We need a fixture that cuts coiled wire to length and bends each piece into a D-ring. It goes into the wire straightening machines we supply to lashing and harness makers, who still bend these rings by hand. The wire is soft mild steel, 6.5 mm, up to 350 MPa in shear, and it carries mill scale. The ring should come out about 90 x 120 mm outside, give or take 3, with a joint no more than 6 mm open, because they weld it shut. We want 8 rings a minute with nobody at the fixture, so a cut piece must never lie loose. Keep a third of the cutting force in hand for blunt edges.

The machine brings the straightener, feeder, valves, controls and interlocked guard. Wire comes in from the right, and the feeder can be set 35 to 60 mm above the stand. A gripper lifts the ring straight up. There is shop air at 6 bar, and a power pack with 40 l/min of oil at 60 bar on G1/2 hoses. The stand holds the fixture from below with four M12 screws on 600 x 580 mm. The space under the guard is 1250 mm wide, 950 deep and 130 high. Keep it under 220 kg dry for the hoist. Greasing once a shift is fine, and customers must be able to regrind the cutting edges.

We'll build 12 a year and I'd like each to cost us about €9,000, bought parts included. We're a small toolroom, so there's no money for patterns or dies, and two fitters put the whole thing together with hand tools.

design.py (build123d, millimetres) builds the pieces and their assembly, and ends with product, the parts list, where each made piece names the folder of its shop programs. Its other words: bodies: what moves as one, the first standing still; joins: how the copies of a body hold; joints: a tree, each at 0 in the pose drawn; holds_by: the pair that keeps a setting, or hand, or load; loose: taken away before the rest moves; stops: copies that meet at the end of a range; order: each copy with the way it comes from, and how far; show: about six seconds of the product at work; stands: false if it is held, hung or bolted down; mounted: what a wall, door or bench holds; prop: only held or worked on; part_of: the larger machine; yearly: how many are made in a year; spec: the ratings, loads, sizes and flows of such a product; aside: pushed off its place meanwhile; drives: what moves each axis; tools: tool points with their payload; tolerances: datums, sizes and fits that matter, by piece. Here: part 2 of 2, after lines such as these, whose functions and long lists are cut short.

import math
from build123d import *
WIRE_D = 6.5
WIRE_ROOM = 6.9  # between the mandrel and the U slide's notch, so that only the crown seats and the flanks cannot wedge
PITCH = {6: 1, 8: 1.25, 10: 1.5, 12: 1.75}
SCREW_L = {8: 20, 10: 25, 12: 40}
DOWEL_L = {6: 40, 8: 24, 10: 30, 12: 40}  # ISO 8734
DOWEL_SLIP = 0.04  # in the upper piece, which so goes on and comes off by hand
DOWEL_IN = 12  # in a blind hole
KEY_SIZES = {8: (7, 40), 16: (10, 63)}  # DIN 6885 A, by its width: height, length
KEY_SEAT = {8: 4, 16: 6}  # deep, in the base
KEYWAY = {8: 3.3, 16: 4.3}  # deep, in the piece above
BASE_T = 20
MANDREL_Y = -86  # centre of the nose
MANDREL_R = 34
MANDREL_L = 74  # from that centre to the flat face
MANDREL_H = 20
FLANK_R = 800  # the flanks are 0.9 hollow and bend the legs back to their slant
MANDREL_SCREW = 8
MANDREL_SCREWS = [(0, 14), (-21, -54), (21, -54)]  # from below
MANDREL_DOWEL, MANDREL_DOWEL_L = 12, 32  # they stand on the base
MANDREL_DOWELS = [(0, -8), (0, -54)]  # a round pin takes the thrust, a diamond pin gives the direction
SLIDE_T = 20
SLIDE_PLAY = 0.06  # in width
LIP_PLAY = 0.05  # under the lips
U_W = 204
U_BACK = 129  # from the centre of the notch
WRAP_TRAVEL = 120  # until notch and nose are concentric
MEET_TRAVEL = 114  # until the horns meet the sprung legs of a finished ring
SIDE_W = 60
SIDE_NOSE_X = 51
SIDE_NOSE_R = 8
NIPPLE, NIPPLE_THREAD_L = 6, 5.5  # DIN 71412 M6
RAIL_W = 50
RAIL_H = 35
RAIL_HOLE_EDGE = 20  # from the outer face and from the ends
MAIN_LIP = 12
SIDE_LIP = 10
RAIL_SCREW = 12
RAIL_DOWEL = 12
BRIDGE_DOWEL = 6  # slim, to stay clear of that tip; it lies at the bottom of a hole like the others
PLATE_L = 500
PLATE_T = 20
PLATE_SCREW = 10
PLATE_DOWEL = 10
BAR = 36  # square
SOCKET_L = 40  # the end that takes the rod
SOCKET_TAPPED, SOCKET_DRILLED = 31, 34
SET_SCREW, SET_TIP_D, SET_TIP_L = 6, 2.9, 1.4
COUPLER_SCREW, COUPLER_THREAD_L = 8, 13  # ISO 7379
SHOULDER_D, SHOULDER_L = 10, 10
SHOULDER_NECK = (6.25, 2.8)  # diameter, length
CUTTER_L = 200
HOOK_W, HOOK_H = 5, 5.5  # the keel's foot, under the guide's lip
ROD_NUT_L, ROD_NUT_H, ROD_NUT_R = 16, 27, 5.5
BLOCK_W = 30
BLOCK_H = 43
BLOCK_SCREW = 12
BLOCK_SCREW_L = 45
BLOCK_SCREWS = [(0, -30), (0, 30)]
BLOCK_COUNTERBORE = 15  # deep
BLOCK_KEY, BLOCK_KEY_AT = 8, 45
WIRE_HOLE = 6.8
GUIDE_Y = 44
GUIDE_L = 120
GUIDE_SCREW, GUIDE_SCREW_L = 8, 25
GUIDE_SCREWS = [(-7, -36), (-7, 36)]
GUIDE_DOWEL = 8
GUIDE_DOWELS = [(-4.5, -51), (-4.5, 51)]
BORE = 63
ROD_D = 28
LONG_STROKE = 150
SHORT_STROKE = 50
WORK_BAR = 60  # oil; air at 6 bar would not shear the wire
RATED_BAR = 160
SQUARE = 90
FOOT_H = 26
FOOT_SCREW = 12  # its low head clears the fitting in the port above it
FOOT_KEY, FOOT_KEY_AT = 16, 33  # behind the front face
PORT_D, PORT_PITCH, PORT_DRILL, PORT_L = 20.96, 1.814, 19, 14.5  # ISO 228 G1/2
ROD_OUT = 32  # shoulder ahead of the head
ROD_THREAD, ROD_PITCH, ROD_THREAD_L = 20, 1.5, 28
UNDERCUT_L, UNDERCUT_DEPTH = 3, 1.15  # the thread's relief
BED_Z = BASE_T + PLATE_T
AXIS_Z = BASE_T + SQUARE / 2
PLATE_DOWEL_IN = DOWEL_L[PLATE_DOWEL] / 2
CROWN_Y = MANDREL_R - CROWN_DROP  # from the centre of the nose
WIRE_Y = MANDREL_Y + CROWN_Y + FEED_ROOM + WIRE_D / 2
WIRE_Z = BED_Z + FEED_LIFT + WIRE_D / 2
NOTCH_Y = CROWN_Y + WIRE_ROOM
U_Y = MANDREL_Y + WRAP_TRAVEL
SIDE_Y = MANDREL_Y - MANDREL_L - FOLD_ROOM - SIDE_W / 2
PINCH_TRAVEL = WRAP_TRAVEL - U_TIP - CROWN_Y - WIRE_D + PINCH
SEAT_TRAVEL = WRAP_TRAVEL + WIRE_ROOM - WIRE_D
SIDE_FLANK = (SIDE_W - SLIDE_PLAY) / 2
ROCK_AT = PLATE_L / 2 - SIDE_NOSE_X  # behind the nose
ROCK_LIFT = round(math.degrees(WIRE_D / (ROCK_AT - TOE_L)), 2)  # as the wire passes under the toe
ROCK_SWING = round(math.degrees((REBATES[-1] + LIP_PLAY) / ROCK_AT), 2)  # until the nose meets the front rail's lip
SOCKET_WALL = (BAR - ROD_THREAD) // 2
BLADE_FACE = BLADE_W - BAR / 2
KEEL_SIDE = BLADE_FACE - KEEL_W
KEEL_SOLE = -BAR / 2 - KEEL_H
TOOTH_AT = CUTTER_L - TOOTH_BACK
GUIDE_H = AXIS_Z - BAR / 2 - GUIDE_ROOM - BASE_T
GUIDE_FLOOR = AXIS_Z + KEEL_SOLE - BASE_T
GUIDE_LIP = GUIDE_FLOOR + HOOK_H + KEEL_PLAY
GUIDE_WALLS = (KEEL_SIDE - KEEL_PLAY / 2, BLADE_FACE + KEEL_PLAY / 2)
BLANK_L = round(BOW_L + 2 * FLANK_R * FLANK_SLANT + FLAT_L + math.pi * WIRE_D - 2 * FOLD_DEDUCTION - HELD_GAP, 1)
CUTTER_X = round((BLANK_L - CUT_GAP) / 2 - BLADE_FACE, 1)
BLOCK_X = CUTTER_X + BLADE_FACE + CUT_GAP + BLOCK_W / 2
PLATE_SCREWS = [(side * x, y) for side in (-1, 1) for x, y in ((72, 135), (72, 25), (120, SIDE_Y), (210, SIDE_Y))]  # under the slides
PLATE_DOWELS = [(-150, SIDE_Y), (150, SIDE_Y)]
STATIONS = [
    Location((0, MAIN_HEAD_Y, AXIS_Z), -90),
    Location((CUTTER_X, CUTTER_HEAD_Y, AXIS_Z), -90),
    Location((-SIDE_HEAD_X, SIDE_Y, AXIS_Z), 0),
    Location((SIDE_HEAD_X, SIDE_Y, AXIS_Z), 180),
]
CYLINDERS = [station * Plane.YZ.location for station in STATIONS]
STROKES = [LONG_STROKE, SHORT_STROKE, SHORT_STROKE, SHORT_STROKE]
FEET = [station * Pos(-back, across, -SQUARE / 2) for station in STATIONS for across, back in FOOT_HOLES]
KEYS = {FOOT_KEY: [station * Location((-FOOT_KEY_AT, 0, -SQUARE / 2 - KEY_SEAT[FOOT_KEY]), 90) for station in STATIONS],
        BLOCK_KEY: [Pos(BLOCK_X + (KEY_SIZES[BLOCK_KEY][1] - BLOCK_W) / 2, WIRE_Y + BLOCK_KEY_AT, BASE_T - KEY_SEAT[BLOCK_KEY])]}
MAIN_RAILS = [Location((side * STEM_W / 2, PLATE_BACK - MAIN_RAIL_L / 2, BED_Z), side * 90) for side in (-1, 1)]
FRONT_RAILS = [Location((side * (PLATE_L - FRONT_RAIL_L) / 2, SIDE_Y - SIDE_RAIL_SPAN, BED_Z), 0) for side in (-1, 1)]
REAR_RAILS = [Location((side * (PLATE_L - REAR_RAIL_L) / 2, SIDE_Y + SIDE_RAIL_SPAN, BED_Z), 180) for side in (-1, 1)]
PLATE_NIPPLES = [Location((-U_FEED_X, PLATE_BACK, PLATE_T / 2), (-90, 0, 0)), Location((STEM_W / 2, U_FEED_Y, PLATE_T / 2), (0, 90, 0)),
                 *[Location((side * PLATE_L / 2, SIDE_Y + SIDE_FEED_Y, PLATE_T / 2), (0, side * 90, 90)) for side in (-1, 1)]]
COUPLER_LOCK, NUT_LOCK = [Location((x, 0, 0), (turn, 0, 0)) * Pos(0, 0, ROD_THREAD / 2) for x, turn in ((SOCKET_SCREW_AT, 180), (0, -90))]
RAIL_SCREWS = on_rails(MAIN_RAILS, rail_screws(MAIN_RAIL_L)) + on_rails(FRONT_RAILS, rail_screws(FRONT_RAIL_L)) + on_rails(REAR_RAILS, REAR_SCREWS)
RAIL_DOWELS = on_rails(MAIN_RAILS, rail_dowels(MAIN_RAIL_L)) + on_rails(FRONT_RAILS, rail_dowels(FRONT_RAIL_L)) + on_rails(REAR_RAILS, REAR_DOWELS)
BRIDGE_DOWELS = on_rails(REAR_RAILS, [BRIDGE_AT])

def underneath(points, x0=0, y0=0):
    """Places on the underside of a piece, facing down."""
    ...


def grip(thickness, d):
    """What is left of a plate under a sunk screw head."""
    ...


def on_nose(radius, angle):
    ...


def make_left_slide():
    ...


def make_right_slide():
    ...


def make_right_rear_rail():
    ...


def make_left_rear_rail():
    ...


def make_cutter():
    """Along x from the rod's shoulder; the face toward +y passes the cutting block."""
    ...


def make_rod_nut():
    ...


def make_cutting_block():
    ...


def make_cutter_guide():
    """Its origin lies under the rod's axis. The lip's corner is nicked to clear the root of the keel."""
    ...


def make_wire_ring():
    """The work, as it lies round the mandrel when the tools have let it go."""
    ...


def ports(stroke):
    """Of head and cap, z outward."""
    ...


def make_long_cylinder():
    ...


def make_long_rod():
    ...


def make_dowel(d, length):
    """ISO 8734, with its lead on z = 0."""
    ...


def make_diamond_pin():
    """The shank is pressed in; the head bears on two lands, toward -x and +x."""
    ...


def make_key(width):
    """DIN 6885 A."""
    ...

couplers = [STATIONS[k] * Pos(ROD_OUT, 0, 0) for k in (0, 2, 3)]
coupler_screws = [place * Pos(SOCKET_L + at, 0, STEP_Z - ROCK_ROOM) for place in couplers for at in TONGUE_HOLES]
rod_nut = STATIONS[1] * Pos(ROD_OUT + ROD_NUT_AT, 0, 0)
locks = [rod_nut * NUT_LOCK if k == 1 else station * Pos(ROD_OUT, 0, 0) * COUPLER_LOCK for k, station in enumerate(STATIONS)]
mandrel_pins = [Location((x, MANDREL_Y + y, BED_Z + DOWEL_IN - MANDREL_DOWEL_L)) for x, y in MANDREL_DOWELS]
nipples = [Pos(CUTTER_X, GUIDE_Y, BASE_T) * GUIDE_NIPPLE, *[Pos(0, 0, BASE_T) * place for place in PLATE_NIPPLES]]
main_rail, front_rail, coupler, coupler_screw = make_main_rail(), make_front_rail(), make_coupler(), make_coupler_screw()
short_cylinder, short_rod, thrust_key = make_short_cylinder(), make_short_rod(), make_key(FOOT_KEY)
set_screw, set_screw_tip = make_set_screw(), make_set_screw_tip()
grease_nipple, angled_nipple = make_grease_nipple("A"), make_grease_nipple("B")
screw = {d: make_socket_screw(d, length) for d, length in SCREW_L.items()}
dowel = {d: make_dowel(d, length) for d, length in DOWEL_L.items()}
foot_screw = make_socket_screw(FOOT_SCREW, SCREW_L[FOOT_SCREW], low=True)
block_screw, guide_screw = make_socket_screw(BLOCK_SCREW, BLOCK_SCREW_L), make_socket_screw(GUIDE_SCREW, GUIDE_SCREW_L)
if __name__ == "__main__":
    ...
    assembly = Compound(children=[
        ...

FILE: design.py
        Location((-SIDE_NOSE_X, SIDE_Y, BED_Z)) * make_left_slide(),  # Left slide-1
        Location((SIDE_NOSE_X, SIDE_Y, BED_Z)) * make_right_slide(),  # Right slide-1
        *[place * main_rail for place in MAIN_RAILS],  # Main rail
        *[place * front_rail for place in FRONT_RAILS],  # Front rail
        REAR_RAILS[0] * make_left_rear_rail(),  # Left rear rail-1
        REAR_RAILS[1] * make_right_rear_rail(),  # Right rear rail-1
        *[place * coupler for place in couplers],  # Coupler
        STATIONS[1] * Pos(ROD_OUT, 0, 0) * make_cutter(),  # Cutter-1
        rod_nut * make_rod_nut(),  # Rod nut-1
        Location((BLOCK_X, WIRE_Y, BASE_T)) * make_cutting_block(),  # Cutting block-1
        Location((CUTTER_X, GUIDE_Y, BASE_T)) * make_cutter_guide(),  # Cutter guide-1
        Location((0, MANDREL_Y, BED_Z + WIRE_D / 2)) * make_wire_ring(),  # Wire ring-1
        CYLINDERS[0] * make_long_cylinder(),  # Long cylinder-1
        *[place * short_cylinder for place in CYLINDERS[1:]],  # Short cylinder
        CYLINDERS[0] * Pos(0, 0, ROD_OUT) * make_long_rod(),  # Long rod-1
        *[place * Pos(0, 0, ROD_OUT) * short_rod for place in CYLINDERS[1:]],  # Short rod
        *[place * set_screw for place in locks],  # Socket set screw
        *[place * set_screw_tip for place in locks],  # Socket set screw tip
        *[place * grease_nipple for place in nipples[:3]],  # Grease nipple
        *[place * angled_nipple for place in nipples[3:]],  # Angled grease nipple
        *[place * thrust_key for place in KEYS[FOOT_KEY]],  # Thrust key
        KEYS[BLOCK_KEY][0] * make_key(BLOCK_KEY),  # Block key-1
        *[place * Pos(0, 0, FOOT_H) * foot_screw for place in FEET],  # Foot screw
        *[place * Pos(0, 0, grip(RAIL_H, RAIL_SCREW)) * screw[RAIL_SCREW] for place in RAIL_SCREWS],  # Rail screw
        *[Location((BLOCK_X + x, WIRE_Y + y, BASE_T + BLOCK_H - BLOCK_COUNTERBORE)) * block_screw for x, y in BLOCK_SCREWS],  # Block screw
        *[Location((x, y, BASE_T + grip(PLATE_T, PLATE_SCREW))) * screw[PLATE_SCREW] for x, y in PLATE_SCREWS],  # Plate screw
        *[place * coupler_screw for place in coupler_screws],  # Coupler screw
        *[Pos(0, 0, BASE_T - grip(BASE_T, GUIDE_SCREW)) * place * guide_screw for place in underneath(GUIDE_SCREWS, CUTTER_X, GUIDE_Y)],  # Guide screw
        *[Pos(0, 0, BED_Z - grip(PLATE_T, MANDREL_SCREW)) * place * screw[MANDREL_SCREW] for place in underneath(MANDREL_SCREWS, y0=MANDREL_Y)],  # Mandrel screw
        *[place * Pos(0, 0, -PLATE_T) * dowel[RAIL_DOWEL] for place in RAIL_DOWELS],  # Rail dowel
        *[place * Pos(0, 0, -PLATE_T) * dowel[BRIDGE_DOWEL] for place in BRIDGE_DOWELS],  # Bridge dowel
        *[Location((x, y, BASE_T - PLATE_DOWEL_IN)) * dowel[PLATE_DOWEL] for x, y in PLATE_DOWELS],  # Plate dowel
        mandrel_pins[0] * make_dowel(MANDREL_DOWEL, MANDREL_DOWEL_L),  # Mandrel dowel-1
        mandrel_pins[1] * make_diamond_pin(),  # Diamond pin-1
        *[Location((CUTTER_X + x, GUIDE_Y + y, BASE_T + DOWEL_IN - DOWEL_L[GUIDE_DOWEL])) * dowel[GUIDE_DOWEL] for x, y in GUIDE_DOWELS],  # Guide dowel
    ])


# Each station: joint, body, way of the stroke, cylinder, rod, what the rod is screwed into, mm/s
AXES = ["wrap", "cut", "left close", "right close"]
BODIES = ["u slide", "cutter", "left coupler", "right coupler"]
WAYS = [[0, -1, 0], [0, -1, 0], [1, 0, 0], [-1, 0, 0]]
CASES = ["Long cylinder-1", "Short cylinder-1", "Short cylinder-2", "Short cylinder-3"]
RODS = ["Long rod-1", "Short rod-1", "Short rod-2", "Short rod-3"]
ROD_ENDS = ["Coupler-1", "Rod nut-1", "Coupler-2", "Coupler-3"]
SPEEDS = [120, 100, 100, 100]
TRAVELS = [WRAP_TRAVEL + WIRE_ROOM, *STROKES[1:]]  # without wire the U slide runs on to the mandrel, short of its cylinder's end
PISTON_AREA = math.pi * BORE**2 / 4
PUSH = round(PISTON_AREA * WORK_BAR / 10)
SHEAR_LOAD = round(math.pi * WIRE_D**2 / 4 * 350)  # mild steel wire, 350 MPa in shear
SET_LOAD = 15000  # at the end of the wrap
BEND_LOAD = 4000  # folding an end, with room for hard wire
WIPE_LOAD = 7000  # sideways on a slide's nose, as it passes the mandrel's corner
PART_LOAD = round(0.3 * SHEAR_LOAD)  # pushes the cutter off the block
WORK_LOADS = [SET_LOAD, SHEAR_LOAD, BEND_LOAD, BEND_LOAD]
HANDS = ["left", "right"]
MANDREL_PINS = ["Mandrel dowel-1", "Diamond pin-1"]
RAIL_LIPS = {"Main rail": MAIN_LIP, "Front rail": SIDE_LIP, "Left rear rail": SIDE_LIP, "Right rear rail": SIDE_LIP}
ABOVE, BELOW = [0, 0, 1], [0, 0, -1]


def copies(name, count, batch=0):
    return [f"{name}-{batch * count + k + 1}" for k in range(count)]


def made(folder, material, finish, **more):
    return {"folder": folder, "material": material, "finish": finish, **more}


def point(place, x=0, y=0, z=0):
    return [round(v, 3) for v in (place * Pos(x, y, z)).position]


def thread(male, d, pitch, start, end):
    return {"male": male, "d": d, "pitch": pitch, "from": list(start), "to": list(end)}


def bought_screw(d, finish="zinc steel", length=None):
    return {"bought": f"ISO4762 M{d}x{length or SCREW_L[d]}", "finish": finish}


def bought_low_screw(d, length, finish, grams):
    return {"bought": f"low-head socket cap screw M{d} x {length}, DIN 7984, class 08.8", "material": "steel, 8.8", "finish": finish, "grams": grams,
            "threads": [thread(True, d, PITCH[d], (0, 0, 0), (0, 0, -length))]}


def bought_set_screw(name, length, grams):
    unit = f"set screw with brass tip M{SET_SCREW} x {length}, socket 3"
    return {name: {"bought": unit, "material": "steel, 45H", "finish": "black steel", "grams": grams,
                   "threads": [thread(True, SET_SCREW, PITCH[SET_SCREW], (0, 0, SET_TIP_L), (0, 0, length))]},
            f"{name} tip": {"bought": unit, "material": "brass", "finish": "brass", "grams": 0.157}}


def bought_dowel(d, length=None):
    length = length or DOWEL_L[d]
    return {"bought": f"hardened dowel pin {d} m6 x {length}, steel, ISO 8734", "material": "hardened steel, 60 HRC", "finish": "ground steel",
            "grams": round(math.pi * d**2 / 4 * length * 0.00785, 1)}


def bought_key(width, grams):
    height, length = KEY_SIZES[width]
    return {"bought": f"parallel key DIN6885 A {width} x {height} x {length}, steel C45", "material": "steel C45", "finish": "bright steel", "grams": grams}


def bought_nipple(form, grams):
    return {"bought": f"grease nipple M{NIPPLE}, DIN 71412 {form}", "material": "zinc steel", "finish": "zinc steel", "grams": grams,
            "threads": [thread(True, NIPPLE, PITCH[NIPPLE], (0, 0, -NIPPLE_THREAD_L), (0, 0, 0))]}


def bought_cylinder(size, stroke, case_grams, rod_grams):
    unit = f"tie-rod hydraulic cylinder {BORE}/{ROD_D} x {stroke}, ISO 6020-2, keyed feet on the head, cushioned, for magnetic switches, {RATED_BAR} bar"
    return {f"{size} cylinder": {"bought": unit, "material": "steel", "finish": GREY, "grams": case_grams,
                                 "threads": [thread(False, PORT_D, PORT_PITCH, point(place), point(place, z=-PORT_L)) for place in ports(stroke)]},
            f"{size} rod": {"bought": unit, "material": "steel, hard chromed", "finish": "hard chrome", "grams": rod_grams,
                            "threads": [thread(True, ROD_THREAD, ROD_PITCH, (0, 0, UNDERCUT_L), (0, 0, ROD_THREAD_L))]}}


def rod_threads(start, end, lock):
    return [thread(False, ROD_THREAD, ROD_PITCH, (start, 0, 0), (end, 0, 0)), thread(False, SET_SCREW, PITCH[SET_SCREW], point(lock, z=SOCKET_WALL), point(lock))]


def at_station(k, ahead, left=0, up=0):
    return point(STATIONS[k], ahead, left, up)


def at_nose(k):
    """Where a side slide meets the wire."""
    return [(2 * k - 1) * SIDE_NOSE_X, SIDE_Y + SIDE_W / 2 - SIDE_NOSE_R, BED_Z + WIRE_D / 2]


def toleranced(*features):
    return {"general": "ISO 2768-mK", "features": [feature for group in features for feature in group]}


def held(*faces, within=0.01):
    """Faces that are cut or ground to a closer size than the general tolerance."""
    return [{"at": list(face), "place": within} for face in faces]


def located(points, z, zone, centre=(0, 0)):
    """Dowel holes that stand within a zone of this diameter."""
    return [{"at": [centre[0] + x, centre[1] + y, z], "position": zone} for x, y in points]


def eroded(room):
    """Crown, nose and flanks of the mandrel or the notch, which are wire-cut after hardening."""
    flank = MANDREL_R + FLANK_R - math.sqrt((FLANK_R - room) ** 2 - (MANDREL_L / 2) ** 2)
    points = [(0, CROWN_Y + room), tuple(on_nose(MANDREL_R + room, 60))[:2], *[(side * flank, -MANDREL_L / 2) for side in (-1, 1)]]
    return [{"at": [round(x, 3), round(y, 3), SLIDE_T / 2], "size": [-0.02, 0.02], "position": 0.04} for x, y in points]


def put(names, way=ABOVE, travel=60):
    return {"put": names, "from": way, "travel": travel}


def cylinder_group(k):
    """A cylinder gets its coupler on the bench."""
    n = k + 1
    return {"group": f"cylinder {n}", "steps": [
        {"put": [CASES[k], RODS[k]]},
        put([ROD_ENDS[k]], WAYS[k], 40),
        put([f"Socket set screw-{n}", f"Socket set screw tip-{n}"], BELOW, 15)]}


CUTTING_EDGE = at_station(1, ROD_OUT + TOOTH_AT, BLADE_FACE, WIRE_Z - AXIS_Z)
GREY, WHITE = "#a9a9a9 paint", "#f5f5f5 paint"  # working faces are masked

product = {
    "name": "Wire cut-off and D-ring bending fixture",
    "yearly": 12,
    "part_of": "wire straightening and ring forming machine",
    "stands": False,
    "mounted": ["Base plate-1"],
    "pieces": {
        "Base plate": made("base_plate", "mild steel S235", WHITE),
        "Tool plate": made("tool_plate", "steel C45", "#e6aae2 paint"),
        "Mandrel": made("mandrel", "tool steel O1", "#ffcf7f paint"),
        "U slide": made("u_slide", "alloy steel 42CrMo4", "#5589ff paint"),
        "Left slide": made("left_slide", "alloy steel 42CrMo4", "#baf580 paint"),
        "Right slide": made("right_slide", "alloy steel 42CrMo4", "#baf580 paint"),
        "Main rail": made("main_rail", "tool steel O1", "#5ba2b0 paint"),
        "Front rail": made("front_rail", "tool steel O1", "#5c283e paint"),
        "Left rear rail": made("left_rear_rail", "tool steel O1", "#3e0e36 paint"),
        "Right rear rail": made("right_rear_rail", "tool steel O1", "#3e0e36 paint"),
        "Coupler": made("coupler", "steel C45", WHITE, threads=rod_threads(0, SOCKET_TAPPED, COUPLER_LOCK)),
        "Cutter": made("cutter", "tool steel O1", WHITE),
        "Rod nut": made("rod_nut", "steel C45", "blackened steel", threads=rod_threads(-ROD_NUT_L / 2, ROD_NUT_L / 2, NUT_LOCK)),
        "Cutting block": made("cutting_block", "tool steel D2", WHITE),
        "Cutter guide": made("cutter_guide", "bronze CuAl10", WHITE),  # CuAl10Fe5Ni5, as for die gibs: each cut bends its wall
        "Wire ring": {"bought": f"soft mild steel wire {WIRE_D} x {BLANK_L} from the coil, as the fixture bends it", "material": "mild steel S235",
                      "finish": "polished steel", "grams": 90, "prop": True},
        **bought_cylinder("Long", LONG_STROKE, 8400, 2150),
        **bought_cylinder("Short", SHORT_STROKE, 7200, 1670),
        **bought_set_screw("Socket set screw", SOCKET_WALL, 0.88),
        "Grease nipple": bought_nipple("A, straight", 3.1),
        "Angled grease nipple": bought_nipple("B, 45 degrees", 6.1),
        "Thrust key": bought_key(FOOT_KEY, 74.82),
        "Block key": bought_key(BLOCK_KEY, 16.83),
        "Foot screw": bought_low_screw(FOOT_SCREW, SCREW_L[FOOT_SCREW], "zinc steel", 40),
        "Rail screw": bought_screw(RAIL_SCREW, "blackened steel"),
        "Block screw": bought_screw(BLOCK_SCREW, length=BLOCK_SCREW_L),
        "Plate screw": bought_screw(PLATE_SCREW),
        "Coupler screw": {"bought": f"shoulder screw {SHOULDER_D} x {SHOULDER_L}, M{COUPLER_SCREW}, ISO 7379, 12.9", "material": "alloy steel 12.9", "finish": "blackened steel",
                          "grams": 20.4, "threads": [thread(True, COUPLER_SCREW, PITCH[COUPLER_SCREW], (0, 0, -SHOULDER_NECK[1]), (0, 0, -COUPLER_THREAD_L))]},
        "Guide screw": bought_screw(GUIDE_SCREW, length=GUIDE_SCREW_L),
        "Mandrel screw": bought_screw(MANDREL_SCREW),
        "Rail dowel": bought_dowel(RAIL_DOWEL),
        "Bridge dowel": bought_dowel(BRIDGE_DOWEL),
        "Plate dowel": bought_dowel(PLATE_DOWEL),
        "Mandrel dowel": bought_dowel(MANDREL_DOWEL, MANDREL_DOWEL_L),
        "Diamond pin": {"bought": f"diamond locating pin {MANDREL_DOWEL} x {MANDREL_DOWEL_L}, shank m6, head g6 x {DOWEL_IN}", "material": "hardened steel, 60 HRC",
                        "finish": "ground steel", "grams": 25},
        "Guide dowel": bought_dowel(GUIDE_DOWEL),
    },
    "bodies": {
        "frame": ["Base plate-1"],
        **{BODIES[k]: [*tool, ROD_ENDS[k], RODS[k], f"Socket set screw-{k + 1}", f"Socket set screw tip-{k + 1}"]
           for k, tool in enumerate([["U slide-1", *copies("Coupler screw", 2)], ["Cutter-1"], [], []])},
        **{f"{hand} slide": [f"{hand.title()} slide-1", *copies("Coupler screw", 2, k + 1)] for k, hand in enumerate(HANDS)},
        "ring": ["Wire ring-1"],
    },
    "joins": [
        *[[pin, "Tool plate-1", "press"] for pin in copies("Rail dowel", len(RAIL_DOWELS)) + copies("Bridge dowel", 2) + MANDREL_PINS],
        *[[pin, "Base plate-1", "press"] for pin in copies("Plate dowel", 2) + copies("Guide dowel", 2)],
    ],
    "joints": [
        *[{"name": AXES[k], "type": "slide", "on": "frame", "moves": BODIES[k], "at": at_station(k, 0), "axis": WAYS[k], "range": [0, TRAVELS[k]]} for k in range(4)],
        # The wire lifts a side slide's nose, and its weight drops it.
        *[{"name": f"{hand} lift", "type": "hinge", "on": f"{hand} coupler", "moves": f"{hand} slide", "at": [(2 * k - 1) * PLATE_L / 2, SIDE_Y, BED_Z + SLIDE_T],
           "axis": [0, 2 * k - 1, 0], "range": [0, ROCK_SWING], "holds_by": "load"} for k, hand in enumerate(HANDS)],
        {"name": "unload", "type": "slide", "on": "frame", "moves": "ring", "at": [0, MANDREL_Y, BED_Z], "axis": ABOVE, "range": [0, 3 * MANDREL_H], "loose": True},
    ],
    "stops": [
        *[{"joint": AXES[k], "at": 0, "between": [RODS[k], CASES[k]]} for k in range(4)],
        {"joint": "wrap", "at": TRAVELS[0], "between": ["U slide-1", "Mandrel-1"]},
        *[{"joint": AXES[k], "at": TRAVELS[k], "between": [RODS[k], CASES[k]]} for k in (1, 2, 3)],
        *[{"joint": f"{hand} lift", "at": at, "between": [f"{hand.title()} slide-1", stop]}
          for k, hand in enumerate(HANDS) for at, stop in ((0, "Tool plate-1"), (ROCK_SWING, f"Front rail-{k + 1}"))],
    ],
    # Supply: 40 l/min of oil from the host machine's power pack, relieved at 60 bar, through its valves and hoses to each cylinder's two G1/2 ports.
    # The cap port extends, the head port retracts. Controller, stop button and guard are the host's, and so are the magnetic switches
    # that clip on the tie rods: each stroke starts only when they report the one before as done. A third switch on the long cylinder
    # stops it at the pinch, which it nears at creep speed.
    "drives": [{"joint": AXES[k], "by": [CASES[k], RODS[k]], "rated": PUSH, "peak": PUSH, "speed": SPEEDS[k], "brake": False} for k in range(4)],
    "tools": [
        {"on": "U slide-1", "at": [0, U_Y + NOTCH_Y, BED_Z + WIRE_D / 2], "payload_kg": 0.09},
        {"on": "Cutter-1", "at": CUTTING_EDGE, "payload_kg": 0.09},
        *[{"on": f"{hand.title()} slide-1", "at": at_nose(k), "payload_kg": 0.09} for k, hand in enumerate(HANDS)],
    ],
    "order": [
        {"put": ["Base plate-1"]},
        put(["Cutter guide-1"]),
        put(copies("Guide screw", 2), BELOW),
        put(copies("Guide dowel", 2)),
        put(["Grease nipple-1"], [1, 0, 0], 15),
        {"group": "tool plate", "steps": [
            {"put": ["Tool plate-1"]},
            put(MANDREL_PINS),
            put(["Mandrel-1"]),
            put(copies("Mandrel screw", 3), BELOW),
            *[put([name], [round(v) for v in Plane(place).z_dir], 15)
              for name, place in zip(copies("Grease nipple", 3)[1:] + copies("Angled grease nipple", 2), PLATE_NIPPLES)]]},
        put(["@tool plate"]),
        put(copies("Plate screw", 8)),
        put(copies("Plate dowel", 2)),
        put([*copies("Thrust key", 4), "Block key-1"]),
        put(["Cutting block-1"]),
        put(copies("Block screw", 2)),
        put(["U slide-1", "Left slide-1", "Right slide-1"]),
        put([*copies("Main rail", 2), *copies("Front rail", 2), "Left rear rail-1", "Right rear rail-1"]),
        put(copies("Rail screw", len(RAIL_SCREWS))),
        put(copies("Rail dowel", len(RAIL_DOWELS)) + copies("Bridge dowel", 2)),
        # The cutter slides into its guide from the rear, and waits further forward while its cylinder is lowered on the key.
        # The rod is then turned into the nut by its flats.
        put(["Cutter-1"], [0, 1, 0], CUTTER_L),
        put(["Rod nut-1"], [1, 0, 0], 40),
        {**put([CASES[1], RODS[1]], ABOVE, 100), "aside": {name: [0, -SOCKET_L, 0] for name in ("Cutter-1", "Rod nut-1")}},
        put(["Socket set screw-2", "Socket set screw tip-2"], [1, 0, 0], 15),
        *[step for k in (0, 2, 3) for step in (cylinder_group(k), put([f"@cylinder {k + 1}"], ABOVE, 100))],
        put(copies("Coupler screw", 6)),
        put(copies("Foot screw", 16), ABOVE, 110),
        put(["Wire ring-1"]),
    ],
    "show": [
        {"move": {"wrap": PINCH_TRAVEL}, "seconds": 0.4},
        {"move": {"cut": SHORT_STROKE}, "seconds": 0.5},
        {"move": {"wrap": 0.4 * SEAT_TRAVEL}, "seconds": 0.4, "steady": True},
        {"move": {"wrap": 0.7 * SEAT_TRAVEL, "left lift": ROCK_LIFT, "right lift": ROCK_LIFT}, "seconds": 0.4, "steady": True},
        {"move": {"wrap": MEET_TRAVEL, "left lift": 0, "right lift": 0}, "seconds": 0.4, "steady": True},
        {"move": {"left close": SHORT_STROKE, "right close": SHORT_STROKE}, "seconds": 0.8},
        {"move": {"left close": 0, "right close": 0}, "seconds": 0.7},
        {"move": {"wrap": 0, "cut": 0}, "seconds": 1.2},
        {"move": {"unload": 3 * MANDREL_H}, "seconds": 1},
    ],
    "tolerances": {
        "Base plate": toleranced(held(*[point(place, 0, side * width / 2, KEY_SEAT[width] / 2) for width, places in KEYS.items() for place in places for side in (-1, 1)], within=0.02)),
        "Tool plate": toleranced(located(MANDREL_DOWELS, PLATE_T / 2, 0.04, (0, MANDREL_Y)), held((0, 0, 0), (0, 0, PLATE_T), within=0.02)),
        "Mandrel": toleranced(located(MANDREL_DOWELS, DOWEL_IN / 2, 0.03), eroded(0), held((0, -MANDREL_L, MANDREL_H / 2), within=0.03)),
        "U slide": toleranced(held(*[(side * (U_W - SLIDE_PLAY) / 2, 0, SLIDE_T / 2) for side in (-1, 1)], (0, U_BACK / 2, 0), (0, U_BACK / 2, SLIDE_T)),
                              eroded(WIRE_ROOM)),
        **{name: toleranced(held(*[(hand * ROCK_AT, side * SIDE_FLANK, SLIDE_T / 2) for side in (-1, 1)], *[(hand * ROCK_AT, 0, z) for z in (0, SLIDE_T)]))
           for name, hand in (("Left slide", -1), ("Right slide", 1))},
        **{name: toleranced(held((0, RAIL_HOLE_EDGE / 4, 0), (0, RAIL_W - lip, SLIDE_T / 2), (0, RAIL_W - lip / 2, SLIDE_T + LIP_PLAY))) for name, lip in RAIL_LIPS.items()},
        "Cutter": toleranced(held(*[(CUTTER_L / 2, y, (KEEL_SOLE + HOOK_H - BAR / 2) / 2) for y in (KEEL_SIDE, BLADE_FACE)],
                                  *[(CUTTER_L / 2, KEEL_SIDE - HOOK_W / 2, z) for z in (KEEL_SOLE, KEEL_SOLE + HOOK_H)])),
        "Cutter guide": toleranced(held(*[(x, GUIDE_L / 4, (GUIDE_LIP + GUIDE_H) / 2) for x in GUIDE_WALLS],
                                        *[(KEEL_SIDE - HOOK_W / 2, 0, z) for z in (GUIDE_FLOOR, GUIDE_LIP)], within=0.02)),
        "Cutting block": toleranced(held((-BLOCK_W / 2, 0, BLOCK_H / 2), *[(0, BLOCK_KEY_AT + side * (BLOCK_KEY + DOWEL_SLIP) / 2, KEYWAY[BLOCK_KEY] / 2) for side in (-1, 1)])),
        # The slides are centred on the mandrel by gauge pins, of WIRE_ROOM at both flanks and FOLD_ROOM at the flat. The rails are set on them
        # with a feeler and screwed down; the tool plate is then drilled and reamed through their dowel holes.
        # The base is drilled and reamed through the holes of tool plate and cutter guide in the same way.
        "together": [*[[name, "Tool plate"] for name in (*RAIL_LIPS, "Base plate")], ["Cutter guide", "Base plate"]],
    },
    "spec": {
        "size": [1100, 858, 110],
        "grams": 185000,
        "mates": [[name, "G1/2 port"] for name in CASES],
        "work": [{"drive": AXES[k], "by": "fluid", "out": AXES[k], "travel": TRAVELS[k], "newtons": WORK_LOADS[k], "rated": PUSH} for k in range(4)],
        "loads": [
            *[{"in": name, "bar": RATED_BAR} for name in CASES],
            {"on": "Mandrel-1", "newtons": PUSH, "way": WAYS[0], "at": [0, MANDREL_Y + CROWN_Y, BED_Z + WIRE_D / 2]},
            # A jammed fold takes the cylinder's whole push.
            *[{"on": f"{hand.title()} slide-1", "newtons": newtons, "way": way, "at": at_nose(k)}
              for k, hand in enumerate(HANDS) for newtons, way in ((PUSH, [2 * k - 1, 0, 0]), (WIPE_LOAD, WAYS[0]))],
            *[{"on": "Cutter-1", "newtons": newtons, "way": way, "at": CUTTING_EDGE} for newtons, way in ((SHEAR_LOAD, [0, 1, 0]), (PART_LOAD, [-1, 0, 0]))],
            {"on": "Cutting block-1", "newtons": SHEAR_LOAD, "way": WAYS[1], "at": [BLOCK_X - BLOCK_W / 2, WIRE_Y - WIRE_HOLE / 2, WIRE_Z]},
        ],
        "flows": [{"of": "oil", "bar": RATED_BAR, "in": point(place * mouth, z=-PORT_L / 2), "out": point(place * mouth, z=-(SQUARE - ROD_D) / 2), "bore": 8}
                  for place, stroke in zip(CYLINDERS, STROKES) for mouth in ports(stroke)],
    },
}
